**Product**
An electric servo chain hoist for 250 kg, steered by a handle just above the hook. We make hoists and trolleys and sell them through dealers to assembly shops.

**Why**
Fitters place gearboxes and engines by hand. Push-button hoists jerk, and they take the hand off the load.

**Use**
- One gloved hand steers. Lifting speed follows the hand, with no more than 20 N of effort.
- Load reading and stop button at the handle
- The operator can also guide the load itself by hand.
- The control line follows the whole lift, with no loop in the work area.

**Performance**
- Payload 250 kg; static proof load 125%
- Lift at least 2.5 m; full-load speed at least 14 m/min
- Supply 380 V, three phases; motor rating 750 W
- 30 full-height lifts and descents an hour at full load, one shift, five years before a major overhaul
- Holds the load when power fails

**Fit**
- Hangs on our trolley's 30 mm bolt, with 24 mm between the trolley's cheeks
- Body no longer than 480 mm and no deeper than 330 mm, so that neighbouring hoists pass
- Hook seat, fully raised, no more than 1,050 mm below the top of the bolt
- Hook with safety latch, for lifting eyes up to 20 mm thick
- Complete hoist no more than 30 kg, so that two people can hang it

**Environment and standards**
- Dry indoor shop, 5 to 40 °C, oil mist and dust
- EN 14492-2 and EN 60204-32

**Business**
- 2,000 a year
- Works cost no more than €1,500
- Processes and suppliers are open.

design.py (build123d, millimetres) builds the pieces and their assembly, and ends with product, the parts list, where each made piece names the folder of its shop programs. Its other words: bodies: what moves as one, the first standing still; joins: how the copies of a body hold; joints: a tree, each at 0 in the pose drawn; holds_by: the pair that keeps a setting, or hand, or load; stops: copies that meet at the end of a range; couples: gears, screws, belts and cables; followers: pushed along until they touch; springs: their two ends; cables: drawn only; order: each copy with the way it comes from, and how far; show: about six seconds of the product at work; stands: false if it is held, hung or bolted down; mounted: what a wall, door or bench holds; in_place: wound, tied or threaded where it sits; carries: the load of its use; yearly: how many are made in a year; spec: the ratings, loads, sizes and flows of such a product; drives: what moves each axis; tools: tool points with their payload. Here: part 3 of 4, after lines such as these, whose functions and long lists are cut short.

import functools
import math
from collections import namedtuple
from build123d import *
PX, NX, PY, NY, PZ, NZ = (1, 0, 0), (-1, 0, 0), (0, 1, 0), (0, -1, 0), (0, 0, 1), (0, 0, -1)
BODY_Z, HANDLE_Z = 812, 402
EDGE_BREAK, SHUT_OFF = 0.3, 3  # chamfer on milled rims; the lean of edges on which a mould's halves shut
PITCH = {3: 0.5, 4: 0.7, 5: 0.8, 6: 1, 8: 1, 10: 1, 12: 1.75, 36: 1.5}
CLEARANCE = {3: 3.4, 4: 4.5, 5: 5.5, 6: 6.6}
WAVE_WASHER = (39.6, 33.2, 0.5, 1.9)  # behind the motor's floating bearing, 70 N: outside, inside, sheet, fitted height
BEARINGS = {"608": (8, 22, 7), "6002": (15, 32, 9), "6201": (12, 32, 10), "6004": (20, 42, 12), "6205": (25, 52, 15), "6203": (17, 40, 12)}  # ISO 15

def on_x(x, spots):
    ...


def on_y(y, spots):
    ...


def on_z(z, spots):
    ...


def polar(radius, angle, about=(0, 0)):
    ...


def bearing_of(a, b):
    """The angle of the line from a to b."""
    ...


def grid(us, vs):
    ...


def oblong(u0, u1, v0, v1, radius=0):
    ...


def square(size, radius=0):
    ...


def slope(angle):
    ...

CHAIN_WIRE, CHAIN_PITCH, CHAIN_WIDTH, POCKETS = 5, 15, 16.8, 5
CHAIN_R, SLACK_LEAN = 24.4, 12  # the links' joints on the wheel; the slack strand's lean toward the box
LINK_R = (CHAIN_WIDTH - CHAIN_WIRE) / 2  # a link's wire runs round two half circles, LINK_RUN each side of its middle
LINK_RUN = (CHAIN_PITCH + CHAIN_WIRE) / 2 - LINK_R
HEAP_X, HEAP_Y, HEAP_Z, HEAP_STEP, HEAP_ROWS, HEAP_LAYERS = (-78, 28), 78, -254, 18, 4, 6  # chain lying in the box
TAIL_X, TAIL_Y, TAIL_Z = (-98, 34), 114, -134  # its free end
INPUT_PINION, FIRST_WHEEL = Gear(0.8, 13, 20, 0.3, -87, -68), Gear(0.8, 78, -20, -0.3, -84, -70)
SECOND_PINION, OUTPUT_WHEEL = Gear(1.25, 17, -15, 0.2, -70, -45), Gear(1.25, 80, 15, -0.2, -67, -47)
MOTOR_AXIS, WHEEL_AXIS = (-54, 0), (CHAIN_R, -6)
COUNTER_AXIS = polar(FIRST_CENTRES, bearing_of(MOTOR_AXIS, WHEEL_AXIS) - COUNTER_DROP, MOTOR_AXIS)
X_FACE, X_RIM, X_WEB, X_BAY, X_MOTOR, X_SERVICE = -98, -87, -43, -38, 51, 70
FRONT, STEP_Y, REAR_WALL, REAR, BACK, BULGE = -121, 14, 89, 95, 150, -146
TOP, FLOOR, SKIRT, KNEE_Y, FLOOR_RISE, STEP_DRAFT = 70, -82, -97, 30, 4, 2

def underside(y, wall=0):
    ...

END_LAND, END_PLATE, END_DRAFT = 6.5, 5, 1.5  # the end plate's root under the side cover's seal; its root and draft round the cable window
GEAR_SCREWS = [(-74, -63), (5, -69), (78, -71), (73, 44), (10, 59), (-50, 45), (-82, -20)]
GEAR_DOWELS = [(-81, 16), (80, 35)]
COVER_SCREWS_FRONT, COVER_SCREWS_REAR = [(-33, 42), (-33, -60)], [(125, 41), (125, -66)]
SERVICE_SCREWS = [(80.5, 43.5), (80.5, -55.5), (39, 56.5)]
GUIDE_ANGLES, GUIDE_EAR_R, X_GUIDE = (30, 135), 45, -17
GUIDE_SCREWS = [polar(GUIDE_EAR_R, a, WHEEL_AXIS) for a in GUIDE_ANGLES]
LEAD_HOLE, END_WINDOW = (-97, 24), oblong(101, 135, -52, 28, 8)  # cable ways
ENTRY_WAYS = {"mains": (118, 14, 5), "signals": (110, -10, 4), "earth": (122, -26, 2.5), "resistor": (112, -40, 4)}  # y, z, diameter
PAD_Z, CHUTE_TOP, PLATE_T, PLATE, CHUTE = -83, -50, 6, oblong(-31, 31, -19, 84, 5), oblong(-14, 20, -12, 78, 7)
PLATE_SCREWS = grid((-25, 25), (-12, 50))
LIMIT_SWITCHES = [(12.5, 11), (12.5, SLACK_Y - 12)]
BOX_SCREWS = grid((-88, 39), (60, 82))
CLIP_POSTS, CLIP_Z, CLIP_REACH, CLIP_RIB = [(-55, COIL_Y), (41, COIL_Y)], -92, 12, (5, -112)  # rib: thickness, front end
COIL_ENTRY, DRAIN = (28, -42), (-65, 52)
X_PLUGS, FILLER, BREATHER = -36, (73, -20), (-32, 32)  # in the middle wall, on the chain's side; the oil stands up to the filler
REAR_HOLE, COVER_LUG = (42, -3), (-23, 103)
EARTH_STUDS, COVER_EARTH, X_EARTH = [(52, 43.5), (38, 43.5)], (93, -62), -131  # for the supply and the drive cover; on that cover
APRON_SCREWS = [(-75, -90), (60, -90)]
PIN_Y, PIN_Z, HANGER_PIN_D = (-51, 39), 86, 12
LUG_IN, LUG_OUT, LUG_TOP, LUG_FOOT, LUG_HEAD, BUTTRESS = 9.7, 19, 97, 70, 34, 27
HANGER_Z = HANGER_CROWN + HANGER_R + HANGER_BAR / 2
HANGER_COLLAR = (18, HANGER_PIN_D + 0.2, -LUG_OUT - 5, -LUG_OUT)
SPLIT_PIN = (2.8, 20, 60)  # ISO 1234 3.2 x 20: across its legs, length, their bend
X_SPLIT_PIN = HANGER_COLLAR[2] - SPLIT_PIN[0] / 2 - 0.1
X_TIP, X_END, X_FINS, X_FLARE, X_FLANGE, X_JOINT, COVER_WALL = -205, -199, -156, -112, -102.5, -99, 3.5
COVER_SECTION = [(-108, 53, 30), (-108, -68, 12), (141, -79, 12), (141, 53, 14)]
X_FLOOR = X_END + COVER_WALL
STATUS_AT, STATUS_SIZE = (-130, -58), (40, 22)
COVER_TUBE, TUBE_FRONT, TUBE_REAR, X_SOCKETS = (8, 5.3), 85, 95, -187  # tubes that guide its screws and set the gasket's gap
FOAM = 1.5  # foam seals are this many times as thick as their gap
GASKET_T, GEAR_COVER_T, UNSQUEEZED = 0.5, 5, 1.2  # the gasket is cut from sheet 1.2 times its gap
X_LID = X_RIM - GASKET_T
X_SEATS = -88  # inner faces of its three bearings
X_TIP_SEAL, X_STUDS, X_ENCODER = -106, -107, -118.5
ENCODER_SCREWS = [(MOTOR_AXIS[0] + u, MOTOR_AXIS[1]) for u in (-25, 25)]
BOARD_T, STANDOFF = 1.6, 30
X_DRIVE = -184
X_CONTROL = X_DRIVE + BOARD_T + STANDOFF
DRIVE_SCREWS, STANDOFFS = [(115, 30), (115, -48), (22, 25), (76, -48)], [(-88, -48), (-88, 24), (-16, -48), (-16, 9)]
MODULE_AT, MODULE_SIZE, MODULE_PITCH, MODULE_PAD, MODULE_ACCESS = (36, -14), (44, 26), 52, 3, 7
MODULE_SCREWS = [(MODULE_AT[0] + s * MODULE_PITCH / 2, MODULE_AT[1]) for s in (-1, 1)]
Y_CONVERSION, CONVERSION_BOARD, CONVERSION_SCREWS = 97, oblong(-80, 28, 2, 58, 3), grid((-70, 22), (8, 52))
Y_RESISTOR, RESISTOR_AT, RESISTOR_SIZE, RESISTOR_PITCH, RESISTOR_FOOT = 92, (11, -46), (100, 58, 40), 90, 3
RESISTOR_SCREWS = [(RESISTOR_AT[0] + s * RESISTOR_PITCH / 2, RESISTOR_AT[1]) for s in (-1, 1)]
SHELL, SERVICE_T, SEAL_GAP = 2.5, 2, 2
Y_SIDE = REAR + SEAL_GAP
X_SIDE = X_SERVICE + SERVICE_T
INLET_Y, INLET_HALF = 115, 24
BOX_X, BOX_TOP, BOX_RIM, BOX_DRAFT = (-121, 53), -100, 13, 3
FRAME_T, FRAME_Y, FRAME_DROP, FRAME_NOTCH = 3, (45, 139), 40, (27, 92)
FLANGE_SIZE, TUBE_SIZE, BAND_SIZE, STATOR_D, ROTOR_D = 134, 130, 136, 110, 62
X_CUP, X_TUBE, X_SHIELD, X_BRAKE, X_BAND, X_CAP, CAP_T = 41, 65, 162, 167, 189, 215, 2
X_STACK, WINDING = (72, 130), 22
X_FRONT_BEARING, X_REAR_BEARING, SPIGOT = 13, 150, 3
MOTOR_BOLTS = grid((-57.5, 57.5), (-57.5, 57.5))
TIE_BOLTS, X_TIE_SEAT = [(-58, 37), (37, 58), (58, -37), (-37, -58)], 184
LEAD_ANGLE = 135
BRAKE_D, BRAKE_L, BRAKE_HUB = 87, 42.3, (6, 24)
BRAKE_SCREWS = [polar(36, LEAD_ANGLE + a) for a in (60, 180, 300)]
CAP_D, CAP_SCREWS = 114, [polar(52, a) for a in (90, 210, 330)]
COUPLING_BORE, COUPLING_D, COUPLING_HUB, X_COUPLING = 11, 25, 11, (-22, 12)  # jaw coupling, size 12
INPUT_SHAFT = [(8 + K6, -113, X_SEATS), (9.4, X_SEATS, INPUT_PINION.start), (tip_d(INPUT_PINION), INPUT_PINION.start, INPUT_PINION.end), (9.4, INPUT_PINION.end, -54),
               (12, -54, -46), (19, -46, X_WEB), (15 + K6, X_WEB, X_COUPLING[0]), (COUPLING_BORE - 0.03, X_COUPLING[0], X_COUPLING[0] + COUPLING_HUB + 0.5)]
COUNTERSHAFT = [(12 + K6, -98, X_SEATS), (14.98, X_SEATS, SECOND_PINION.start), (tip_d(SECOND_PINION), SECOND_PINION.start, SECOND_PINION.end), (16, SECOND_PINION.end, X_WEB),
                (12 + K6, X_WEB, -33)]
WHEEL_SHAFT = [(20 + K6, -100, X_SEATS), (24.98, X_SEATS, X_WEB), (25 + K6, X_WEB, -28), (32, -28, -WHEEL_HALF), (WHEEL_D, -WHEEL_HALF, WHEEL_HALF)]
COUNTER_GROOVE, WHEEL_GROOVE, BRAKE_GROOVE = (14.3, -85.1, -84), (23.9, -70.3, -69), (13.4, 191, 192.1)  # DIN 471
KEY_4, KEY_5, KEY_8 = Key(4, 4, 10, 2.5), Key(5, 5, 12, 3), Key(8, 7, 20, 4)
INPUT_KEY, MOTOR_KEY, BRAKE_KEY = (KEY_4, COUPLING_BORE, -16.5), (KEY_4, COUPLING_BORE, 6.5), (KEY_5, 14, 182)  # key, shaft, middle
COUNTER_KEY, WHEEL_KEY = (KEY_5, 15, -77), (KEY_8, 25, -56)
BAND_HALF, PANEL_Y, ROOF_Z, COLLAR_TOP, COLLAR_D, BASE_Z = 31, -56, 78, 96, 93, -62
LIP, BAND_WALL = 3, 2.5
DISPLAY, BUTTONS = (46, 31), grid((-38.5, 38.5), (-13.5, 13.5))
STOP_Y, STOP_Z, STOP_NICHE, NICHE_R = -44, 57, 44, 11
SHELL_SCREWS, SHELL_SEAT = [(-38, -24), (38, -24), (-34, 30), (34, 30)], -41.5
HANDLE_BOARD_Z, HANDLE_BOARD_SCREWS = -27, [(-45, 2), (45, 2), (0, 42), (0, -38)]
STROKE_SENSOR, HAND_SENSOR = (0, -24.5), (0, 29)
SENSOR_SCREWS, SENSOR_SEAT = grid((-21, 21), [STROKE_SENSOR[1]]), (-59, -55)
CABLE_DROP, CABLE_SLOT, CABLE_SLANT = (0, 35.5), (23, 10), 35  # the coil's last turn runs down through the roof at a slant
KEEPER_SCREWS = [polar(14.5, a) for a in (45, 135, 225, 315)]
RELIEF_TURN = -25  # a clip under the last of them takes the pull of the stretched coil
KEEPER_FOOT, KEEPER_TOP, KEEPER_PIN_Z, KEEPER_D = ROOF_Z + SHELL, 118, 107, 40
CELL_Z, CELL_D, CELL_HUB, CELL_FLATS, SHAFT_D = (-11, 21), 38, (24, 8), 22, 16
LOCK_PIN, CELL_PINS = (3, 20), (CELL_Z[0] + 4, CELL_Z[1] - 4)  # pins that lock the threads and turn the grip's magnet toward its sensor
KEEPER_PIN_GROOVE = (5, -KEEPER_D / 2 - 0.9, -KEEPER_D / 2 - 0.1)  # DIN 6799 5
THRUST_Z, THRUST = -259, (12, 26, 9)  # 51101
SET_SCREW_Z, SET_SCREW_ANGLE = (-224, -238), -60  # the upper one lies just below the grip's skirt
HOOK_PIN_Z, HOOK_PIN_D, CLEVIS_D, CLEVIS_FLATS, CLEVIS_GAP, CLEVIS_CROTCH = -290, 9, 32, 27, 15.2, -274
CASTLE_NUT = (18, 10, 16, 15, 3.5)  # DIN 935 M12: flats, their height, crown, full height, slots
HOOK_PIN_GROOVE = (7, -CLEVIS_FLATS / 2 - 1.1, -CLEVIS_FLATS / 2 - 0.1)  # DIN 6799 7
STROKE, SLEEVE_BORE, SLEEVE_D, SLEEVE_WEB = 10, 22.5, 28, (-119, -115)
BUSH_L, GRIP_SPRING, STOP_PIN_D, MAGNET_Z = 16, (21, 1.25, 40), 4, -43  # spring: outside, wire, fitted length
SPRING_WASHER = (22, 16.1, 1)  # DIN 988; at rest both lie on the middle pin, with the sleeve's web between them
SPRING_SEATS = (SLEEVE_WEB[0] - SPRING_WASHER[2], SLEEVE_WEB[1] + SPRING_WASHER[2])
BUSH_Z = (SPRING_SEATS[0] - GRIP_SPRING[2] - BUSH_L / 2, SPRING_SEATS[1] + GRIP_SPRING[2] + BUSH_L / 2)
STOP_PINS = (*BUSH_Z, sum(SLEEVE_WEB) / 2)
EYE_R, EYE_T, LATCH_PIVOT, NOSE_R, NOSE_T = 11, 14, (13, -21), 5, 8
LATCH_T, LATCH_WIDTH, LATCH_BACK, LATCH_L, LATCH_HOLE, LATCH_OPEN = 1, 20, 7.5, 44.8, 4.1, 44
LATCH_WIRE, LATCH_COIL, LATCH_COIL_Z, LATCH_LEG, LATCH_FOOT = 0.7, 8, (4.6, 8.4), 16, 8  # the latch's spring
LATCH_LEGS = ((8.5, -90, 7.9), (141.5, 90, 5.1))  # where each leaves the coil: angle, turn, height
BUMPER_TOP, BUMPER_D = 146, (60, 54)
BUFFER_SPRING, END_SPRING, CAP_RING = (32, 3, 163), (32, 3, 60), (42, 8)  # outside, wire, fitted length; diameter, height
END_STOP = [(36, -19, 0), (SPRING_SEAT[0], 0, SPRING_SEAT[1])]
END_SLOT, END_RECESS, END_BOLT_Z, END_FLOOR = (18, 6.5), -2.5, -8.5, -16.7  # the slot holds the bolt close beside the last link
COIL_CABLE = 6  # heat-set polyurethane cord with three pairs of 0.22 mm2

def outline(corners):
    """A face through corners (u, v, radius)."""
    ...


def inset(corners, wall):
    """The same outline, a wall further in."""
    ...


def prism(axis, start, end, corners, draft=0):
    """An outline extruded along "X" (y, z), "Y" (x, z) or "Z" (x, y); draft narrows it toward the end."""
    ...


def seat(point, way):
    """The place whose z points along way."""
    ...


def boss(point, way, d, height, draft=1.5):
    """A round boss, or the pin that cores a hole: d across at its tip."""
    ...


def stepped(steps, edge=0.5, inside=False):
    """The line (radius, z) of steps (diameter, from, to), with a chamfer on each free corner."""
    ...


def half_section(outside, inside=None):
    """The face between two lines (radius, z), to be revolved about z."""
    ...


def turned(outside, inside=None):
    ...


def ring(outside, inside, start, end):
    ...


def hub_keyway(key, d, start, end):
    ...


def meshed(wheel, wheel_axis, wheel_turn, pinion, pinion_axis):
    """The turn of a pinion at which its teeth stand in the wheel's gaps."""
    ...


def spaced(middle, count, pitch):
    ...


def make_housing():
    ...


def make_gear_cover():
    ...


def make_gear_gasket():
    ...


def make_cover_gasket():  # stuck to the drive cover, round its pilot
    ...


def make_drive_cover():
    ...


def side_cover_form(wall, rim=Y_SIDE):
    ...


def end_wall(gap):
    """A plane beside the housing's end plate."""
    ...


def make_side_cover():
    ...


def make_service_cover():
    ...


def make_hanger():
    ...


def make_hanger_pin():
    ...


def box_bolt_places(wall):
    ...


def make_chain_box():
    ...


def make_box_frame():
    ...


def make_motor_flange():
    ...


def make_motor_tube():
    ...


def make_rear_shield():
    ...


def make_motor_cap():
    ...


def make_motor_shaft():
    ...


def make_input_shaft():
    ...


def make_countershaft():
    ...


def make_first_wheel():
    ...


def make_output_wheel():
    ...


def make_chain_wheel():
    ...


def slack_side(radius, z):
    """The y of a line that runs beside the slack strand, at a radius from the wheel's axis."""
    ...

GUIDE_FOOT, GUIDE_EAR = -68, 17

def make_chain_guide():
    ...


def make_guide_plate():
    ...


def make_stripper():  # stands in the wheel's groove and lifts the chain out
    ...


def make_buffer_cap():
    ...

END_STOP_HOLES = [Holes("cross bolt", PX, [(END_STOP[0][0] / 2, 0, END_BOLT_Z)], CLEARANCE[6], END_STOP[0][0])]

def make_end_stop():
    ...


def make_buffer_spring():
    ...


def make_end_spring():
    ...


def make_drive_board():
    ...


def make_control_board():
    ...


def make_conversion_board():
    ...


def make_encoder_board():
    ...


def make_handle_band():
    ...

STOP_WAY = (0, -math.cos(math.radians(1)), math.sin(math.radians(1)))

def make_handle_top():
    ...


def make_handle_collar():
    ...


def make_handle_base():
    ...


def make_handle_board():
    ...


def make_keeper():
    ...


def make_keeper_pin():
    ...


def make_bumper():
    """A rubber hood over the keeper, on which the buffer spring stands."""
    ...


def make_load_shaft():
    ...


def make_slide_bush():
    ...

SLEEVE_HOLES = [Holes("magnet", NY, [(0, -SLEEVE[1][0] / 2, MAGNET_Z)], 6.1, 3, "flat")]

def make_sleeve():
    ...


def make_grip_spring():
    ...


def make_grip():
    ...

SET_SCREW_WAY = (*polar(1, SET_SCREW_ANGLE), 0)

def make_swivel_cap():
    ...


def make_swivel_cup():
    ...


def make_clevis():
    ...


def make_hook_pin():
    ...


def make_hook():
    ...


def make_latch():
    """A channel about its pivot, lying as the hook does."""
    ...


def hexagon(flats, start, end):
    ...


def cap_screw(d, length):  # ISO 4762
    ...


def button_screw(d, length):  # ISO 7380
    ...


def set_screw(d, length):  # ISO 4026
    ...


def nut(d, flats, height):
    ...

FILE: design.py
def make_castle_nut():
    flats, body, crown, height, slot = CASTLE_NUT
    with BuildPart() as part:
        add([nut(12, flats, body), ring(crown, 12, body, height)])
        with BuildSketch(Plane.XY.offset(body)), PolarLocations(crown / 2, 6):
            Rectangle(crown / 2, slot)
        extrude(amount=height - body, mode=Mode.SUBTRACT)
    return part.part


@functools.cache
def make_split_pin():
    """Its eye stands on a hanger pin, and its legs are bent apart under it."""
    d, length, bend = SPLIT_PIN
    gap, eye_z = 0.03, 1.3 * d
    knee = polar(d, 180 + bend, (gap + d, -HANGER_PIN_D))
    with BuildPart() as pin:
        with BuildSketch() as wire:
            Circle(d / 2)
            split(bisect_by=Plane.YZ.offset(gap))
        with BuildLine(Plane.XZ) as leg:
            Line((gap, 0), (gap, -HANGER_PIN_D))
            TangentArc((gap, -HANGER_PIN_D), knee, tangent=(0, -1))
            Line(knee, polar(length - HANGER_PIN_D - d * math.radians(bend), bend - 90, knee))
        sweep(wire.sketch, path=leg.line)
        extrude(wire.sketch, eye_z - d / 2 - 0.3)
        mirror(about=Plane.YZ)
        add(seat((0, 0, eye_z), PY) * turned([(0.7 * d, -d / 2), (d, -d / 5), (d, d / 5), (0.7 * d, d / 2)], [(d / 2, -d / 2), (d / 2, d / 2)]))
    return pin.part


@functools.cache
def dowel(d, length):  # ISO 2338
    return turned(stepped([(d, 0, length)], 0.4))


@functools.cache
def clip(bore, outside, thick, gap):  # DIN 6799
    with BuildPart() as part:
        add(ring(outside, bore, 0, thick))
        add(prism("Z", 0, thick, oblong(0, outside, -gap / 2, gap / 2)), mode=Mode.SUBTRACT)
    return part.part


def circlip(groove_d):  # DIN 471
    thick, lug, back, hole, wide, gap = {13.4: (1, 3.5, 2.1, 1.7, 3.4, 3.3), 14.3: (1, 3.6, 2.2, 1.7, 3.4, 3.3), 23.9: (1.2, 4.4, 3, 2, 4, 4.2)}[groove_d]
    inner, apart, hanging = groove_d / 2, gap + wide, (Align.CENTER, Align.MAX)
    with BuildPart() as part:
        with BuildSketch() as flat:
            with Locations((0, 0.2 * back)):
                Circle(inner + 0.8 * back)
            with Locations(*grid(spaced(0, 2, apart), [-0.6 * inner])):
                Rectangle(wide, inner + lug, align=hanging)
            Circle(inner + lug, mode=Mode.INTERSECT)
            Circle(inner, mode=Mode.SUBTRACT)
            Rectangle(gap, inner + 2 * lug, align=hanging, mode=Mode.SUBTRACT)
            fillet(flat.vertices(), 0.15 * back)
            with Locations(*grid(spaced(0, 2, apart), [-math.sqrt((inner + lug - hole) ** 2 - apart ** 2 / 4)])):
                Circle(hole / 2, mode=Mode.SUBTRACT)
        extrude(amount=thick)
    return part.part


@functools.cache
def parallel_key(key):
    with BuildPart() as part:
        with BuildSketch():
            SlotOverall(key.length, key.width)
        extrude(amount=key.height)
    return part.part


def key_place(key, d, middle):
    return Plane((d / 2 - key.sunk, 0, middle), PZ, PX).location


def ball_row(name, play=0):  # the room that the balls take
    bore, outside, width = BEARINGS[name]
    return Solid.make_torus((bore + outside) / 4, 0.14 * (outside - bore) + play, Plane.XY.offset(width / 2))


@functools.cache
def inner_ring(name):
    bore, outside, width = BEARINGS[name]
    return ring(bore + 0.32 * (outside - bore), bore, 0, width) - ball_row(name, 0.02)


@functools.cache
def outer_ring(name):
    bore, outside, width = BEARINGS[name]
    shield, land = bore + 0.32 * (outside - bore) + 0.1, outside - 0.25 * (outside - bore)
    return turned(stepped([(outside, 0, width)], 0), stepped([(land, 0, 0.3), (shield, 0.3, width - 0.3), (land, width - 0.3, width)], 0)) + ball_row(name)


def make_wave_washer():
    outside, inside, sheet, height = WAVE_WASHER
    rims = [Edge.make_spline([(*polar(d / 2, a), (height - sheet) * (1 + math.cos(math.radians(3 * a))) / 2) for a in range(0, 360, 10)], periodic=True) for d in (inside, outside)]
    with BuildPart() as washer:
        extrude(Face.make_surface_from_curves(*rims), sheet, dir=PZ)
    return washer.part


def coupling_jaw(angle, start, end):
    """One of the four jaws that stand between the spider's arms."""
    return ring(COUPLING_D, 15, start, end) & prism("Z", start, end, [(0, 0, 0), *((*polar(COUPLING_D, a), 0) for a in spaced(angle, 2, 45))])


@functools.cache
def make_coupling_hub():
    with BuildPart() as hub:
        add([ring(COUPLING_D, COUPLING_BORE, 0, COUPLING_HUB), *(coupling_jaw(angle, COUPLING_HUB, 2 * COUPLING_HUB) for angle in (45, 225))])
        add(hub_keyway(KEY_4, COUPLING_BORE, 0, COUPLING_HUB), mode=Mode.SUBTRACT)
    return hub.part


def make_coupling_spider():
    start, end = X_COUPLING[0] + COUPLING_HUB, X_COUPLING[1] - COUPLING_HUB - 0.5
    with BuildPart() as spider:
        add(ring(COUPLING_D - 0.5, COUPLING_BORE + 0.5, start, end))
        add([coupling_jaw(angle, start, end) for angle in range(45, 360, 90)], mode=Mode.SUBTRACT)
    return spider.part


def shaft_seal(d, outside):  # DIN 3760 A, 7 wide, open toward the oil at +z
    r, big = d / 2, outside / 2
    with BuildPart() as seal:
        revolve(Plane.XZ * outline([(r + 1.5, 0, 0), (big, 0, 0.5), (big, 7, 0.5), (big - 1.8, 7, 0), (big - 1.8, 2, 0), (r + 2.4, 2, 0), (r + 2.4, 6.5, 0), (r + 1.5, 6.5, 0), (r, 5.2, 0),
                                    (r, 4.6, 0), (r + 1.5, 2, 0)]), Axis.Z)
    return seal.part


@functools.cache
def oil_plug():  # DIN 908 M10 x 1
    with BuildPart() as plug:
        add(turned(stepped([(10, -7, 0), (14, 0, 3)], 0.3)))
        add(hexagon(5, -2, 3), mode=Mode.SUBTRACT)
    return plug.part


def make_breather():
    with BuildPart() as plug:
        add([turned(stepped([(10, -7, 0), (9, 0, 9), (13, 9, 13)], 0.3)), hexagon(14, 0, 5)])
        add([boss((0, 0, -7), PZ, 4, 16, 0), boss((-7, 0, 7), PX, 2, 14, 0)], mode=Mode.SUBTRACT)
    return plug.part


def make_side_seal():
    """A foam strip stuck on the whole edge of the side cover, as it is before the housing squeezes it."""
    squeeze = (FOAM - 1) * SEAL_GAP
    with BuildPart() as seal:
        add(side_cover_form(0, REAR - squeeze))
        add(side_cover_form(SHELL, REAR - squeeze), mode=Mode.SUBTRACT)
        corner = X_FACE + END_LAND - squeeze
        add(prism("Z", SKIRT, LUG_TOP, [(corner, REAR - squeeze, FOAM * SEAL_GAP), (X_SERVICE + 1, REAR - squeeze, 0), (X_SERVICE + 1, BACK + 1, 0),
                                        (corner - (BACK + 1 - REAR) * slope(SHUT_OFF), BACK + 1, 0)]), mode=Mode.INTERSECT)
        add(prism("Y", Y_SIDE, BACK + 1, square(400)).split(end_wall(SEAL_GAP)), mode=Mode.SUBTRACT)
    return seal.part


def make_stator():
    with BuildPart() as stator:
        add(ring(STATOR_D + 0.09, ROTOR_D + 0.7, *X_STACK))
        with Locations((0, 0, sum(X_STACK) / 2)), PolarLocations(ROTOR_D / 2, 24):
            Box(5, 2, X_STACK[1] - X_STACK[0], mode=Mode.SUBTRACT)
    return stator.part


def make_windings():
    with BuildPart() as windings:
        for root, tip in ((X_STACK[0], X_STACK[0] - WINDING), (X_STACK[1], X_STACK[1] + WINDING)):
            revolve(Plane.XZ * outline([(34.5, root, 0), (49.5, root, 0), (49.5, tip, 6), (34.5, tip, 6)]), Axis.Z)
    return windings.part


def make_rotor():
    start, end = X_STACK[0] - 9, X_STACK[1] + 9
    with BuildPart() as rotor:
        add(turned(stepped([(ROTOR_D - 3, start, X_STACK[0]), (ROTOR_D, *X_STACK), (ROTOR_D - 3, X_STACK[1], end)]), stepped([(38, start, X_STACK[0]), (24, *X_STACK), (38, X_STACK[1], end)], 0)))
        add([boss((*polar(24, 45 * k), z), way, 4, 8) for k in range(8) for z, way in ((start, NZ), (end, PZ))])  # balancing pegs
    return rotor.part


def make_brake():
    with BuildPart() as brake:
        add([ring(BRAKE_D, 25, 0, BRAKE_HUB[0]), ring(BRAKE_D - 1, 25, 12.2, 17.2), turned(stepped([(BRAKE_D, 17.2, BRAKE_L)], 0.8), stepped([(25, 17.2, BRAKE_L)], 0))])
        add([boss(p, PZ, 8, 18, 0) for p in on_z(0, BRAKE_SCREWS)])
        add([boss(p, PZ, 4.3, BRAKE_L, 0) for p in on_z(0, BRAKE_SCREWS)], mode=Mode.SUBTRACT)
    return brake.part


def make_brake_disc():
    with BuildPart() as disc:
        add([ring(24, BRAKE_KEY[1], *BRAKE_HUB), ring(62, 20, BRAKE_HUB[0] + 0.1, 12.1)])
        add(hub_keyway(*BRAKE_KEY[:2], *BRAKE_HUB), mode=Mode.SUBTRACT)
    return disc.part

@functools.cache
def chain_link():
    r, side = LINK_R, LINK_RUN
    with BuildPart() as link:
        with BuildLine(Plane.XZ):
            Line((-r, -side), (-r, side))
            ThreePointArc((-r, side), (0, side + r), (r, side))
            Line((r, side), (r, -side))
            ThreePointArc((r, -side), (0, -side - r), (-r, -side))
        with BuildSketch(Plane.XY.offset(-side)), Locations((-r, 0)):
            Circle(CHAIN_WIRE / 2)
        sweep()
    return link.part.solid()


@functools.cache
def chain_places():
    """Each link's plane, from the keeper's pin over the wheel to the free end in the box."""
    way = [(0, 0, HANDLE_Z - BODY_Z + KEEPER_PIN_Z - 3 - CHAIN_WIRE / 2)] + [(0, *polar(CHAIN_R, a, WHEEL_AXIS)) for a in range(180, SLACK_LEAN - 1, -2)]
    way += [(0, slack_side(CHAIN_R, BOX_TOP), BOX_TOP), (0, HEAP_Y, HEAP_Z + (HEAP_LAYERS - 1) * HEAP_STEP)]
    rows = [(HEAP_Y + row * HEAP_STEP, HEAP_Z + layer * HEAP_STEP) for layer in reversed(range(HEAP_LAYERS)) for row in range(HEAP_ROWS)[::1 if layer % 2 else -1]]
    way += [(x, *row) for k, row in enumerate(rows) for x in HEAP_X[::-1 if k % 2 else 1]][1:]
    way += [(TAIL_X[0], HEAP_Y + 5, HEAP_Z + 5), (TAIL_X[0], TAIL_Y, TAIL_Z), (TAIL_X[1], TAIL_Y, TAIL_Z)]
    way = [Vector(p) for p in way]
    joint, across, places = way[0], Vector(PX), []
    for start, end in zip(way, way[1:]):
        while (end - joint).length >= (chord := CHAIN_PITCH - CHAIN_WIRE - 0.1 if len(places) % 2 else CHAIN_PITCH + CHAIN_WIRE):
            along, back = (end - start).normalized(), start - joint
            following = start + along * (math.sqrt(back.dot(along) ** 2 - back.dot(back) + chord ** 2) - back.dot(along))
            heading = (following - joint).normalized()
            across = Vector(PZ).cross(heading).normalized() if abs(heading.Z) < 0.9999 else (across - heading * across.dot(heading)).normalized()
            places.append(Plane((joint + following) / 2, heading.cross(across) if len(places) % 2 else across, heading))
            joint = following
    return places[:len(places) // 2 * 2]


def fall_links():
    return next(k for k, place in enumerate(chain_places()) if place.origin.Z > PAD_Z)


def make_chain_fall():
    return Part([chain_link().moved(place.location) for place in chain_places()[:fall_links()]])


def make_chain():
    return Part([chain_link().moved(place.location) for place in chain_places()[fall_links():]])


@functools.cache
def make_limit_switch():
    return turned(stepped([(8, 0, 26)], 0.3), [(2.05, 0), (2.05, 9), (0, 9), (0, 26)])


@functools.cache
def make_limit_plunger():
    return turned(stepped([(4, -5, 5)], 0.8))


@functools.cache
def make_cable_clip():
    with BuildPart() as part:
        add([prism("Z", -2, 0, oblong(-5, CLIP_REACH, -5, 5)), boss((CLIP_REACH, -5, -6), PY, 11.8, 10, 0)])
        add([boss((CLIP_REACH, -5, -6), PY, COIL_CABLE, 10, 0), boss((0, 0, 0), NZ, CLEARANCE[4], 2, 0)], mode=Mode.SUBTRACT)
    return part.part


def grommet(hole, wall, *ways):
    """Closes a hole round its cables; a way is (u, v, the cable's diameter)."""
    with BuildPart() as part:
        revolve(half_section(stepped([(hole + 2, -wall - 2, -wall), (hole, -wall, 0), (hole + 4, 0, 2)])), Axis.Z)
        for u, v, d in ways:
            with Locations((u, v)):
                Hole(d / 2)
    return part.part


CABLE_WAY = (math.cos(math.radians(CABLE_SLANT)), 0, -math.sin(math.radians(CABLE_SLANT)))


def make_handle_grommet():
    slot = oblong(*spaced(0, 2, CABLE_SLOT[0]), *spaced(0, 2, CABLE_SLOT[1]), CABLE_SLOT[1] / 2 - 0.5)
    with BuildPart() as part:
        add([prism("Z", -SHELL - 1.5, -SHELL, inset(slot, -0.8)), prism("Z", -SHELL, SHELL, slot), prism("Z", SHELL, SHELL + 1, inset(slot, -1.3))])
        add(boss(Vector(CABLE_WAY) * -CABLE_SLOT[0], CABLE_WAY, COIL_CABLE, 2 * CABLE_SLOT[0], 0), mode=Mode.SUBTRACT)
    return part.part


def make_entry_plate():
    with BuildPart() as plate:
        add([prism("Z", -2, 0, inset(END_WINDOW, -1.5)), prism("Z", 0, END_PLATE, END_WINDOW), prism("Z", END_PLATE, END_PLATE + 2, inset(END_WINDOW, -1))])
        for y, z, d in ENTRY_WAYS.values():
            with Locations((y, z)):
                Hole(d / 2)
    return plate.part


@functools.cache
def make_standoff():
    with BuildPart() as standoff:
        add([hexagon(5.5, 0, STANDOFF), boss((0, 0, 0), NZ, 3, 7, 0)])
        add(boss((0, 0, STANDOFF), NZ, 3, 9, 0), mode=Mode.SUBTRACT)
    return standoff.part


def make_power_module():
    length, width = MODULE_SIZE
    with BuildPart() as module:
        add([prism("Z", 0, 3, oblong(-MODULE_PITCH / 2 - 4, MODULE_PITCH / 2 + 4, -width / 2, width / 2, 2)), prism("Z", 3, 4.5, oblong(-length / 2, length / 2, -width / 2, width / 2))])
        add([prism("Z", 4.5, X_DRIVE - X_FLOOR - MODULE_PAD, oblong(1 - length / 2, length / 2 - 1, v - 0.5, v + 0.5)) for v in spaced(0, 2, width - 3)])
        add([boss((u, 0, 0), PZ, CLEARANCE[3], 3, 0) for u in spaced(0, 2, MODULE_PITCH)], mode=Mode.SUBTRACT)
    return module.part


def make_braking_resistor():
    length, width, height = RESISTOR_SIZE
    with BuildPart() as resistor:
        add(prism("Z", 0, RESISTOR_FOOT, oblong(*spaced(0, 2, length), *spaced(0, 2, width), 4)))
        add(prism("X", *spaced(0, 2, RESISTOR_PITCH - 10), [(-width / 2, RESISTOR_FOOT, 0), (width / 2, RESISTOR_FOOT, 0), (width / 2, height, 5), (-width / 2, height, 5)]))
        add([boss((u, 0, 0), PZ, CLEARANCE[4], RESISTOR_FOOT, 0) for u in spaced(0, 2, RESISTOR_PITCH)], mode=Mode.SUBTRACT)
    return resistor.part


def make_mains_inlet():
    """Slides into the side cover's notch on a bed of sealant, with a flange on each side of the wall."""
    wall = X_SERVICE
    with BuildPart() as inlet:
        add(prism("X", wall - 16, wall + 1, oblong(Y_SIDE, INLET_Y - 0.05, 0.05 - INLET_HALF, INLET_HALF - 0.05, 2.5)))
        add([prism("X", *span, oblong(Y_SIDE, INLET_Y + 3, -INLET_HALF - 3, INLET_HALF + 3, 3)) for span in ((wall - 5, wall - SHELL - 0.45), (wall + 0.05, wall + 10))])
        add(prism("X", wall, wall + 10, oblong(Y_SIDE + 3, INLET_Y - 2, 3 - INLET_HALF, INLET_HALF - 3, 2)), mode=Mode.SUBTRACT)
        add([boss((wall, (Y_SIDE + INLET_Y) / 2, z), PX, 2.5, 8, 0) for z in spaced(0, 4, 10)])
    return inlet.part


def make_earth_tag():
    with BuildPart() as tag:
        add([ring(8, 4.3, 0, 0.8), prism("Z", 0, 0.8, oblong(3, 8, -2, 2)), prism("Z", 0, 4, oblong(7, 15, -2, 2))])
    return tag.part


def panel_display(width, height, depth):
    """A display whose bezel lies on the panel at z = 0."""
    with BuildPart() as display:
        add([prism("Z", -depth, 0, oblong(-width / 2, width / 2, -height / 2, height / 2, 2.6)), prism("Z", 0, 0.8, inset(oblong(-width / 2, width / 2, -height / 2, height / 2, 1), -1.8))])
    return display.part


@functools.cache
def make_push_button():
    with BuildPart() as button:
        add(turned([(5, -18), (5, -12), (6, -12), (6, 0), (7, 0), (7, 0.7), (6.2, 1.5)], [(0, -18), (0, -2.6), (4.1, -2.6), (4.1, 1.5)]))
        add([prism("Z", -22, -18, oblong(u - 0.25, u + 0.25, -1.1, 1.1)) for u in spaced(0, 2, 5)])
    return button.part


@functools.cache
def make_button_cap():
    return turned(stepped([(8.1, -1, 1.8)], 0.3))


def make_stop_body():
    return turned([(8, -9.5), (8, 0), (10, 0), (10, 4), (9, 5)], [(0, -9.5), (0, 0), (6.6, 0), (6.6, 5)])


def make_stop_head():
    with BuildPart() as head:
        revolve(Plane.XZ * outline([(0, 4, 0), (6.55, 4, 0), (6.55, 11, 0), (15, 11, 1.5), (15, 23, 6), (0, 23, 0)]), Axis.Z)
    return head.part


def make_stop_contacts():
    with BuildPart() as contacts:
        add([prism("Z", -15.5, -9.5, square(20, 2)), prism("Z", -26, -15.5, square(17.5))])
        add([prism("Z", -30, -26, oblong(u - 1.4, u + 1.4, v - 0.25, v + 0.25)) for u, v in grid((-6, 6), (-6, 6))])
    return contacts.part


def make_stroke_sensor():
    (x, y), foot = STROKE_SENSOR, SENSOR_SEAT[1]
    with BuildPart() as sensor:
        add(prism("Z", foot, HANDLE_BOARD_Z, oblong(x - 6, x + 6, y - 3, y + 3)))
        add(prism("Z", foot, foot + 4, oblong(SENSOR_SCREWS[0][0] - 3, SENSOR_SCREWS[1][0] + 3, y - 3, y + 3, 2.5)))
        add([boss(p, PZ, 3, 4, 0) for p in on_z(foot, SENSOR_SCREWS)], mode=Mode.SUBTRACT)
    return sensor.part


def make_load_cell():
    (foot, top), (hub_d, hub) = CELL_Z, CELL_HUB
    with BuildPart() as cell:
        add(turned(stepped([(hub_d, foot, top)], 0.5)))
        add(prism("Y", *spaced(0, 2, CELL_FLATS), oblong(-hub_d, hub_d, foot, top)), mode=Mode.INTERSECT)
        add(turned(stepped([(CELL_D, foot + hub, top - hub)], 0.8)))
        add([boss((0, 0, z), way, 12, 14, 0) for z, way in zip(CELL_Z, (PZ, NZ))], mode=Mode.SUBTRACT)
        with BuildSketch(Plane.YZ), Locations(*grid([0], CELL_PINS)):  # each slot is a pitch longer than its pin
            SlotOverall(LOCK_PIN[0] + 0.1 + PITCH[12], LOCK_PIN[0] + 0.1, rotation=90)
        extrude(amount=hub_d, both=True, mode=Mode.SUBTRACT)
    return cell.part


def make_thrust_seat():
    """The housing washer of a thrust ball bearing, with its balls."""
    bore, outside, height = THRUST
    with BuildPart() as washer:
        add(ring(outside, bore + 1, 0, 2.8))
        with Locations((0, 0, height / 2 - 0.3)), PolarLocations((bore + outside) / 4, 11):
            Sphere(2)
    return washer.part


LATCH_SPRING_ROOTS = [(*polar(LATCH_COIL / 2, angle), z) for angle, turn, z in LATCH_LEGS]
LATCH_SPRING_TIPS = [(*polar(LATCH_LEG, angle + turn, root), z) for (angle, turn, z), root in zip(LATCH_LEGS, LATCH_SPRING_ROOTS)]


def make_latch_spring():
    """Its legs stand square when free. One presses on the latch's back; the other ends in a foot across the hook's shank."""
    roots, tips = LATCH_SPRING_ROOTS, LATCH_SPRING_TIPS
    with BuildPart() as spring:
        add(ring(LATCH_COIL + LATCH_WIRE + 0.1, LATCH_COIL - LATCH_WIRE - 0.1, *LATCH_COIL_Z))
        add(boss(roots[0], Vector(tips[0]) - Vector(roots[0]), LATCH_WIRE, LATCH_LEG, 0))
        with BuildLine() as leg:
            FilletPolyline(roots[1], tips[1], Vector(tips[1]) - Vector(0, 0, LATCH_FOOT), radius=2 * LATCH_WIRE)
        with BuildSketch(Plane(roots[1], z_dir=Vector(tips[1]) - Vector(roots[1]))) as wire:
            Circle(LATCH_WIRE / 2)
        sweep(wire.sketch, path=leg.line)
    return spring.part


# ---- Places

BODY, HANDLE = Pos(0, 0, BODY_Z), Pos(0, 0, HANDLE_Z)


def across(x, axis=(0, 0), turn=0):
    """A place on the body whose z runs along the body's x."""
    return BODY * Plane((x, *axis), PY, PX).location * Rot(0, 0, turn)


WHEEL_TURN = next(bearing_of(WHEEL_AXIS, (p.origin.Y, p.origin.Z)) for p in chain_places()[::2] if p.origin.Z > WHEEL_AXIS[1] + 10)
COUNTER_TURN = meshed(OUTPUT_WHEEL, WHEEL_AXIS, WHEEL_TURN, SECOND_PINION, COUNTER_AXIS)
ROTOR_TURN = meshed(FIRST_WHEEL, COUNTER_AXIS, COUNTER_TURN, INPUT_PINION, MOTOR_AXIS)
WHEEL, COUNTER, ROTOR, MOTOR = across(0, WHEEL_AXIS, WHEEL_TURN), across(0, COUNTER_AXIS, COUNTER_TURN), across(0, MOTOR_AXIS, ROTOR_TURN), across(0, MOTOR_AXIS)
END = BODY * Plane(chain_places()[-1].origin + Vector(4.45 + END_BOLT_Z, 0, 0), PY, NX).location
HOOK = HANDLE * Plane((0, 0, HOOK_PIN_Z), PY, PX).location
LATCH = HOOK * Pos(*LATCH_PIVOT)
STOP = HANDLE * Plane((0, STOP_Y, STOP_Z), PX, STOP_WAY).location
BUTTON_PLACES = [HANDLE * Plane(p, PZ, NY).location for p in on_y(PANEL_Y, BUTTONS)]
COVER_FALL = (COVER_SECTION[2][1] - COVER_SECTION[1][1]) / (COVER_SECTION[2][0] - COVER_SECTION[1][0])
STATUS_Z = COVER_SECTION[1][1] + (STATUS_AT[1] - COVER_SECTION[1][0]) * COVER_FALL + (X_FLANGE - STATUS_AT[0]) * slope(1)
STATUS = BODY * Plane((*STATUS_AT, STATUS_Z), (1, 0, -slope(1)), (-slope(1), COVER_FALL, -1)).location
LIMIT_Z = PAD_Z - PLATE_T + 2  # a buffer cap lands on the plate with 1 of the plunger's 4 to spare
EARTH_PLACES = [*(BODY * Plane(p, NZ, PY).location for p in on_y(Y_RESISTOR, EARTH_STUDS)), across(X_EARTH, COVER_EARTH, 90)]

# Keyed sockets on the boards, in each board's own x and y
DRIVE_PLUGS = {"motor": (8, 9.1), "mains": (116, 4), "resistor": (116, -28), "link": (33, -50.5), "earth": (103, -49)}
CONTROL_PLUGS = {"link": (-4, -28), "encoder": (-14, 25), "brake": (-62, 29), "status": (-40, -50), "signals": (-4, 5)}
CONVERSION_PLUGS = {"mains in": (2, -41), "mains out": (-46, -41), "handle": (-4, -7), "limits": (12, -7), "resistor": (-59, -7), "signals": (-42, -7)}
ENCODER_PLUG = (-54, 22)
HANDLE_PLUGS = {"coil": (-20, 33), "cell": (32, 16), "hand": (16, 39), "stop": (-34, 14), "display": (-17, -30), "left": (-34, -9), "right": (34, -9)}

if __name__ == "__main__":
    hanger_pin, buffer_cap, slide_bush, grip_spring = make_hanger_pin(), make_buffer_cap(), make_slide_bush(), make_grip_spring()
    magnet, insert, spacer = boss((0, 0, 0), PZ, 6, 3, 0), ring(5, 4, -6, 0), ring(6, 4.1, -4.8, 0)
    clinch_nut = turned(stepped([(8.7, -2, 0), (6.4, 0, 2.2)], 0), stepped([(5, -2, 2.2)], 0))
    assembly = Compound(children=[
        BODY * make_housing(),  # Housing-1
        BODY * make_gear_cover(),  # Gear cover-1
        across(X_LID) * make_gear_gasket(),  # Gear gasket-1
        *[across(X_RIM - 5.5, p) * dowel(4, 12) for p in GEAR_DOWELS],  # Dowel
        *[BODY * seat(p, NX) * cap_screw(5, 16) for p in on_x(X_LID - GEAR_COVER_T, GEAR_SCREWS)],  # Gear cover screw
        *[BODY * place * oil_plug() for place in (seat((X_PLUGS, *FILLER), PX), seat((*DRAIN, FLOOR), NZ))],  # Oil plug
        across(X_PLUGS, BREATHER) * make_breather(),  # Breather-1
        BODY * make_drive_cover(),  # Drive cover-1
        across(X_JOINT) * make_cover_gasket(),  # Cover gasket-1
        *[across(X_STUDS - TUBE_FRONT, p) * ring(*COVER_TUBE, 0, TUBE_FRONT) for p in COVER_SCREWS_FRONT],  # Front cover tube
        *[across(X_FACE - TUBE_REAR, p) * ring(*COVER_TUBE, 0, TUBE_REAR) for p in COVER_SCREWS_REAR],  # Rear cover tube
        *[BODY * seat(p, NX) * cap_screw(5, 100) for p in on_x(X_END - 1, COVER_SCREWS_FRONT)],  # Front cover screw
        *[BODY * seat(p, NX) * cap_screw(5, 110) for p in on_x(X_END - 1, COVER_SCREWS_REAR)],  # Rear cover screw
        *[BODY * seat(p, NX) * ring(10, 5.3, 0, 1) for p in on_x(X_END, COVER_SCREWS_FRONT + COVER_SCREWS_REAR)],  # Sealing washer
        BODY * make_side_cover(),  # Side cover-1
        BODY * make_side_seal(),  # Side cover seal-1
        *[BODY * seat(p, PY) * button_screw(4, 10) for p in on_y(Y_SIDE + SHELL, APRON_SCREWS)],  # Side cover screw
        BODY * Pos(*COVER_LUG, TOP - 0.08) * button_screw(4, 10),  # Side cover screw-3
        across(X_SERVICE) * make_service_cover(),  # Service cover-1
        *[across(X_SIDE, p) * button_screw(4, 10) for p in SERVICE_SCREWS],  # Service cover screw
        across(0, (0, HANGER_Z)) * make_hanger(),  # Hanger-1
        *[across(0, (y, PIN_Z)) * hanger_pin for y in PIN_Y],  # Hanger pin
        *[across(0, (y, PIN_Z)) * ring(*HANGER_COLLAR) for y in PIN_Y],  # Hanger pin collar
        *[BODY * Pos(X_SPLIT_PIN, y, PIN_Z + HANGER_PIN_D / 2) * Rot(0, 0, 90) * make_split_pin() for y in PIN_Y],  # Split pin
        WHEEL * make_chain_wheel(),  # Chain wheel-1
        WHEEL * make_output_wheel(),  # Output wheel-1
        WHEEL * key_place(*WHEEL_KEY) * parallel_key(KEY_8),  # Output key-1
        WHEEL * Pos(0, 0, WHEEL_GROOVE[1] + 0.05) * circlip(WHEEL_GROOVE[0]),  # Output circlip-1
        WHEEL * Pos(0, 0, X_WEB) * inner_ring("6205"),  # 6205 inner ring-1
        WHEEL * Pos(0, 0, X_WEB) * outer_ring("6205"),  # 6205 outer ring-1
        WHEEL * Pos(0, 0, WHEEL_SHAFT[0][1]) * inner_ring("6004"),  # 6004 inner ring-1
        WHEEL * Pos(0, 0, WHEEL_SHAFT[0][1]) * outer_ring("6004"),  # 6004 outer ring-1
        WHEEL * seat((0, 0, X_WEB + 23.5), NZ) * shaft_seal(32, 42),  # Output seal-1
        COUNTER * make_countershaft(),  # Countershaft-1
        COUNTER * make_first_wheel(),  # First wheel-1
        COUNTER * key_place(*COUNTER_KEY) * parallel_key(KEY_5),  # Key-1
        COUNTER * Pos(0, 0, COUNTER_GROOVE[1] + 0.05) * circlip(COUNTER_GROOVE[0]),  # Counter circlip-1
        *[COUNTER * Pos(0, 0, x) * inner_ring("6201") for x in (X_WEB, COUNTERSHAFT[0][1])],  # 6201 inner ring
        *[COUNTER * Pos(0, 0, x) * outer_ring("6201") for x in (X_WEB, COUNTERSHAFT[0][1])],  # 6201 outer ring
        ROTOR * make_input_shaft(),  # Input shaft-1
        ROTOR * Pos(0, 0, X_WEB) * inner_ring("6002"),  # 6002 inner ring-1
        ROTOR * Pos(0, 0, X_WEB) * outer_ring("6002"),  # 6002 outer ring-1
        ROTOR * Pos(0, 0, X_SEATS - 7) * inner_ring("608"),  # 608 inner ring-1
        ROTOR * Pos(0, 0, X_SEATS - 7) * outer_ring("608"),  # 608 outer ring-1
        ROTOR * seat((0, 0, X_WEB + 17.5), NZ) * shaft_seal(15, 26),  # Input seal-1
        ROTOR * Pos(0, 0, X_TIP_SEAL + 0.5) * shaft_seal(8, 22),  # Encoder seal-1
        ROTOR * Pos(0, 0, INPUT_SHAFT[0][1] - 3) * magnet,  # Encoder magnet-1
        *[ROTOR * Plane((0, 0, x), PX, way).location * make_coupling_hub() for x, way in zip(X_COUPLING, (PZ, NZ))],  # Coupling hub
        ROTOR * make_coupling_spider(),  # Coupling spider-1
        *[ROTOR * key_place(*key) * parallel_key(KEY_4) for key in (INPUT_KEY, MOTOR_KEY)],  # Coupling key
        ROTOR * make_motor_shaft(),  # Motor shaft-1
        ROTOR * make_rotor(),  # Rotor-1
        *[ROTOR * Pos(0, 0, x) * inner_ring("6203") for x in (X_FRONT_BEARING, X_REAR_BEARING)],  # 6203 inner ring
        *[ROTOR * Pos(0, 0, x) * outer_ring("6203") for x in (X_FRONT_BEARING, X_REAR_BEARING)],  # 6203 outer ring
        ROTOR * key_place(*BRAKE_KEY) * parallel_key(KEY_5),  # Key-2
        ROTOR * Pos(0, 0, X_BRAKE) * make_brake_disc(),  # Brake disc-1
        ROTOR * Pos(0, 0, BRAKE_GROOVE[1] + 0.05) * circlip(BRAKE_GROOVE[0]),  # Brake circlip-1
        MOTOR * make_motor_flange(),  # Motor flange-1
        *[MOTOR * Pos(*p, X_TUBE) * cap_screw(6, 25) for p in MOTOR_BOLTS],  # Motor bolt
        MOTOR * make_motor_tube(),  # Motor tube-1
        MOTOR * make_stator(),  # Stator-1
        MOTOR * make_windings(),  # Stator windings-1
        MOTOR * make_rear_shield(),  # Rear shield-1
        MOTOR * Pos(0, 0, X_REAR_BEARING + BEARINGS["6203"][2]) * make_wave_washer(),  # Wave washer-1
        *[MOTOR * Pos(*p, X_TIE_SEAT) * cap_screw(6, 130) for p in TIE_BOLTS],  # Tie bolt
        MOTOR * Pos(0, 0, X_BRAKE) * make_brake(),  # Brake-1
        *[MOTOR * Pos(*p, X_BRAKE + BRAKE_L) * cap_screw(4, 50) for p in BRAKE_SCREWS],  # Brake screw
        MOTOR * Pos(0, 0, X_CAP) * make_motor_cap(),  # Motor cap-1
        *[MOTOR * Pos(*p, X_CAP + CAP_T) * button_screw(4, 10) for p in CAP_SCREWS],  # Motor cap screw
        BODY * make_chain_guide(),  # Chain guide-1
        *[across(X_GUIDE + GUIDE_EAR, p) * cap_screw(5, 25) for p in GUIDE_SCREWS],  # Chain guide screw
        BODY * Pos(0, 0, PAD_Z - PLATE_T) * make_guide_plate(),  # Guide plate-1
        across(-CHAIN_WIRE / 2) * make_stripper(),  # Stripper-1
        *[BODY * seat(p, NZ) * button_screw(5, 16) for p in on_z(PAD_Z - PLATE_T, PLATE_SCREWS)],  # Guide plate screw
        *[BODY * Pos(*p, LIMIT_Z) * make_limit_switch() for p in LIMIT_SWITCHES],  # Limit switch
        *[BODY * Pos(*p, LIMIT_Z) * make_limit_plunger() for p in LIMIT_SWITCHES],  # Limit plunger
        *[BODY * Pos(*p, PAD_Z) * nut(8, 10, 3) for p in LIMIT_SWITCHES],  # Limit lock nut
        BODY * make_chain(),  # Load chain-1
        BODY * make_chain_fall(),  # Chain fall-1
        END * make_end_stop(),  # End stop-1
        END * seat(END_STOP_HOLES[0].points[0], PX) * cap_screw(6, 45),  # End stop bolt-1
        END * seat((-END_STOP[0][0] / 2, 0, END_BOLT_Z), NX) * nut(6, 10, 7),  # End stop nut-1
        END * make_end_spring(),  # End spring-1
        HANDLE * Pos(0, 0, BUMPER_TOP + BUFFER_SPRING[2]) * buffer_cap,  # Buffer cap-1
        END * Pos(0, 0, END_SPRING[2]) * buffer_cap,  # Buffer cap-2
        BODY * make_box_frame(),  # Box frame-1
        *[BODY * seat(p, NZ) * cap_screw(5, 12) for p in on_z(BOX_TOP, BOX_SCREWS)],  # Box frame screw
        BODY * make_chain_box(),  # Chain box-1
        *[BODY * seat(*place) * button_screw(5, 8) for place in box_bolt_places(0)],  # Chain box screw
        *[BODY * seat(*place) * clinch_nut for place in box_bolt_places(SHELL + 0.05 + FRAME_T)],  # Frame nut
        *[BODY * Pos(*p, CLIP_Z) * Rot(0, 0, turn) * make_cable_clip() for p, turn in zip(CLIP_POSTS, (0, 180))],  # Cable clip
        *[BODY * seat(p, NZ) * button_screw(4, 10) for p in on_z(CLIP_Z - 2, CLIP_POSTS)],  # Cable clip screw
        BODY * seat((*COIL_ENTRY, underside(COIL_ENTRY[1]) - 0.4), NZ) * grommet(12, 5, (0, 0, COIL_CABLE)),  # Coil grommet-1
        BODY * Plane(on_y(REAR_WALL, [REAR_HOLE])[0], PX, PY).location * grommet(18, 4.2, (2, 2, COIL_CABLE), (-4, -1, 2.5), (-3, -4, 2.5)),  # Rear grommet-1
        across(X_BAY, LEAD_HOLE) * grommet(20, X_BAY - X_WEB + 1, (0, -3, 6), (0, 5, 3)),  # Motor grommet-1
        MOTOR * Pos(*polar(59, LEAD_ANGLE), X_TUBE) * ring(5.9, 3, -4.5, 0),  # Brake lead grommet-1
        across(X_FACE) * make_entry_plate(),  # Window grommet-1
        across(X_FLOOR + MODULE_PAD, MODULE_AT) * make_power_module(),  # Power module-1
        *[across(X_FLOOR + MODULE_PAD + 3, p) * button_screw(3, 8) for p in MODULE_SCREWS],  # Module screw
        across(X_DRIVE) * make_drive_board(),  # Drive board-1
        *[across(X_DRIVE + BOARD_T, p) * button_screw(3, 8) for p in DRIVE_SCREWS],  # Drive board screw
        *[across(X_DRIVE + BOARD_T, p) * make_standoff() for p in STANDOFFS],  # Standoff
        across(X_CONTROL) * make_control_board(),  # Control board-1
        *[across(X_CONTROL + BOARD_T, p) * button_screw(3, 8) for p in STANDOFFS],  # Control board screw
        STATUS * panel_display(*STATUS_SIZE, 12),  # Status display-1
        across(X_ENCODER - BOARD_T) * make_encoder_board(),  # Encoder board-1
        *[BODY * seat(p, NX) * button_screw(3, 8) for p in on_x(X_ENCODER - BOARD_T, ENCODER_SCREWS)],  # Encoder board screw
        BODY * Plane((0, Y_CONVERSION, 0), PX, PY).location * make_conversion_board(),  # Conversion board-1
        *[BODY * seat(p, PY) * button_screw(3, 8) for p in on_y(Y_CONVERSION + BOARD_T, CONVERSION_SCREWS)],  # Conversion board screw
        BODY * Plane(on_y(Y_RESISTOR, [RESISTOR_AT])[0], PX, PY).location * make_braking_resistor(),  # Braking resistor-1
        *[BODY * seat(p, PY) * button_screw(4, 10) for p in on_y(Y_RESISTOR + RESISTOR_FOOT, RESISTOR_SCREWS)],  # Resistor screw
        *[place * make_earth_tag() for place in EARTH_PLACES],  # Earth tag
        *[place * Pos(0, 0, 0.8) * button_screw(4, 10) for place in EARTH_PLACES],  # Earth screw
        BODY * make_mains_inlet(),  # Mains inlet-1
        HANDLE * make_keeper(),  # Keeper-1
        HANDLE * seat((0, 0, KEEPER_PIN_Z), NY) * make_keeper_pin(),  # Keeper pin-1
        HANDLE * seat((0, -KEEPER_PIN_GROOVE[1] - 0.05, KEEPER_PIN_Z), NY) * clip(5, 11, 0.7, 4.1),  # Keeper pin clip-1
        HANDLE * make_bumper(),  # Bumper-1
        HANDLE * Pos(0, 0, BUMPER_TOP) * make_buffer_spring(),  # Buffer spring-1
        HANDLE * make_handle_collar(),  # Handle collar-1
        HANDLE * make_handle_top(),  # Handle top-1
        HANDLE * Pos(*CABLE_DROP, ROOF_Z) * make_handle_grommet(),  # Handle grommet-1
        HANDLE * Pos(*KEEPER_SCREWS[3], ROOF_Z - SHELL) * Rot(0, 0, RELIEF_TURN) * make_cable_clip(),  # Cable clip-3
        *[HANDLE * seat(p, NZ) * button_screw(4, 12) for p in on_z(ROOF_Z - SHELL, KEEPER_SCREWS[:3]) + on_z(ROOF_Z - SHELL - 2, KEEPER_SCREWS[3:])],  # Keeper screw
        *[HANDLE * seat(p, NZ) * insert for p in on_z(BAND_HALF, SHELL_SCREWS)],  # Insert
        HANDLE * make_handle_band(),  # Handle band-1
        HANDLE * make_handle_base(),  # Handle base-1
        *[HANDLE * seat(p, NZ) * cap_screw(4, 80) for p in on_z(SHELL_SEAT, SHELL_SCREWS)],  # Shell screw
        *[HANDLE * Pos(*p) * ring(6, 4.2, SHELL_SEAT + SHELL, BAND_HALF) for p in SHELL_SCREWS],  # Shell spacer
        STOP * make_stop_body(),  # Stop button body-1
        STOP * make_stop_head(),  # Stop button head-1
        STOP * Pos(0, 0, -SHELL - 4) * ring(20, 16, 0, 4),  # Stop button nut-1
        STOP * make_stop_contacts(),  # Stop button contacts-1
        *[place * make_push_button() for place in BUTTON_PLACES],  # Push button
        *[place * make_button_cap() for place in BUTTON_PLACES],  # Push button cap
        *[place * Pos(0, 0, -BAND_WALL - 3.45) * nut(12, 14, 3) for place in BUTTON_PLACES],  # Push button nut
        HANDLE * Plane((0, PANEL_Y, 0), PX, NY).location * panel_display(DISPLAY[0] - 0.6, DISPLAY[1] - 0.6, 10),  # Display-1
        HANDLE * Pos(0, 0, HANDLE_BOARD_Z) * make_handle_board(),  # Handle board-1

        *[HANDLE * Pos(*p, HANDLE_BOARD_Z + BOARD_T) * turned([(0.3, -9.5), (1.45, -7.2), (1.45, 0), (2.75, 0), (2.75, 1.4), (1.8, 2.4)]) for p in HANDLE_BOARD_SCREWS],  # Handle board screw
        HANDLE * make_stroke_sensor(),  # Stroke sensor-1
        *[HANDLE * seat(p, NZ) * button_screw(3, 8) for p in on_z(SENSOR_SEAT[0], SENSOR_SCREWS)],  # Sensor screw
        HANDLE * Pos(*HAND_SENSOR, BASE_Z) * dowel(8, 24),  # Hand sensor-1
        HANDLE * make_load_cell(),  # Load cell-1
        *[HANDLE * Pos(0, 0, z) * nut(12, 18, 6) for z in (CELL_Z[1], CELL_Z[0] - 6)],  # Lock nut
        HANDLE * make_load_shaft(),  # Load shaft-1
        *[HANDLE * seat((0, 0, z), way) * Pos(0, 0, -LOCK_PIN[1] / 2) * dowel(*LOCK_PIN) for z, way in zip((*CELL_PINS, SET_SCREW_Z[1]), (PX, PX, SET_SCREW_WAY))],  # Locking pin
        *[HANDLE * Pos(0, 0, z) * slide_bush for z in BUSH_Z],  # Slide bush
        *[HANDLE * seat((-13, 0, z), PX) * dowel(STOP_PIN_D, 26) for z in STOP_PINS],  # Stop pin
        *[HANDLE * Pos(0, 0, z) * ring(*SPRING_WASHER[:2], 0, SPRING_WASHER[2]) for z in (SPRING_SEATS[0], SLEEVE_WEB[1])],  # Centring washer
        *[HANDLE * Pos(0, 0, z) * grip_spring for z in (SPRING_SEATS[0] - GRIP_SPRING[2], SPRING_SEATS[1])],  # Grip spring
        HANDLE * make_sleeve(),  # Sleeve-1
        HANDLE * seat(SLEEVE_HOLES[0].points[0], PY) * magnet,  # Stroke magnet-1
        HANDLE * make_grip(),  # Grip-1
        HANDLE * make_swivel_cap(),  # Swivel cap-1
        HANDLE * make_swivel_cup(),  # Swivel cup-1
        HANDLE * seat((*polar(6 + 16, SET_SCREW_ANGLE), SET_SCREW_Z[0]), SET_SCREW_WAY) * set_screw(6, 16),  # Cap set screw-1
        HANDLE * seat((*polar(18 + 6, SET_SCREW_ANGLE), SET_SCREW_Z[1]), SET_SCREW_WAY) * set_screw(6, 6),  # Cup set screw-1
        HANDLE * Pos(0, 0, THRUST_Z) * make_thrust_seat(),  # Thrust bearing seat-1
        HANDLE * Pos(0, 0, THRUST_Z) * ring(THRUST[1] - 0.4, THRUST[0], THRUST[2] - 2.8, THRUST[2]),  # Thrust bearing washer-1
        HANDLE * make_clevis(),  # Clevis-1
        HANDLE * Pos(0, 0, THRUST_Z + THRUST[2]) * Rot(0, 0, SET_SCREW_ANGLE) * make_castle_nut(),  # Clevis nut-1
        HOOK * make_hook_pin(),  # Hook pin-1
        HOOK * Pos(0, 0, HOOK_PIN_GROOVE[1] + 0.05) * clip(7, 14, 0.9, 5.8),  # Hook pin clip-1
        HOOK * make_hook(),  # Hook-1
        LATCH * make_latch(),  # Latch-1
        LATCH * Pos(0, 0, LATCH_WIDTH / 2) * turned([(1.5, -LATCH_WIDTH - 2.2), (3.5, -LATCH_WIDTH), (2, -LATCH_WIDTH), (2, 0), (3.5, 0), (1.5, 2.2)]),  # Latch rivet-1
        *[LATCH * seat(Vector(way) * (LATCH_WIDTH / 2 - LATCH_T), way) * spacer for way in (PZ, NZ)],  # Latch spacer
        LATCH * make_latch_spring(),  # Latch spring-1
    ])


# ---- Product

def every(name, count):
    return [f"{name}-{k + 1}" for k in range(count)]


def at(place, *point):
    return [round(v, 3) for v in (place * Pos(*point)).position]


def toward(place, way):
    return [round(a - b, 4) for a, b in zip(at(place, *(1000 * v for v in way)), at(place, 0, 0, 0))]


def made(name, material, finish, **more):
    return {name: {"folder": name.lower().replace(" ", "_"), "material": material, "finish": finish, **more}}


def bought(what, material, finish, grams, **more):
    return {"bought": what, "material": material, "finish": finish, "grams": grams, **more}


def thread(male, d, start, end, pitch=None):
    return {"male": male, "d": d, "pitch": pitch or PITCH[d], "from": [0, 0, start], "to": [0, 0, end]}


def put(copies, way, travel):
    return {"put": [copies] if isinstance(copies, str) else copies, "from": list(Vector(*way).normalized()), "travel": travel}


def rings(name, k=1):
    return [f"{name} inner ring-{k}", f"{name} outer ring-{k}"]


def lead(d, finish, *points, body="frame"):
    """A cable through points (x, y, z, direction) of the body or the handle."""
    return {"d": d, "finish": finish, "through": [[body, at(BODY if body == "frame" else HANDLE, *p[:3]), list(p[3])] for p in points]}


def entry(name):
    return X_FACE, *ENTRY_WAYS[name][:2], NX


def drive_plug(name, way):
    return X_DRIVE + BOARD_T + 1, *DRIVE_PLUGS[name], way


def control_plug(name, way):
    return X_CONTROL + BOARD_T + 1, *CONTROL_PLUGS[name], way


def conversion_plug(name, way, shift=0):
    return CONVERSION_PLUGS[name][0] + shift, Y_CONVERSION + BOARD_T + 1, -CONVERSION_PLUGS[name][1], way


def handle_plug(name, shift=0):
    return HANDLE_PLUGS[name][0] + shift, HANDLE_PLUGS[name][1], HANDLE_BOARD_Z + BOARD_T + 1, NZ


def relief(along):
    """A point on the cable's line through the clip in the handle."""
    return *polar(along, RELIEF_TURN - 90, polar(CLIP_REACH, RELIEF_TURN, KEEPER_SCREWS[3])), ROOF_Z - SHELL - 6, (*polar(1, RELIEF_TURN - 90), 0)
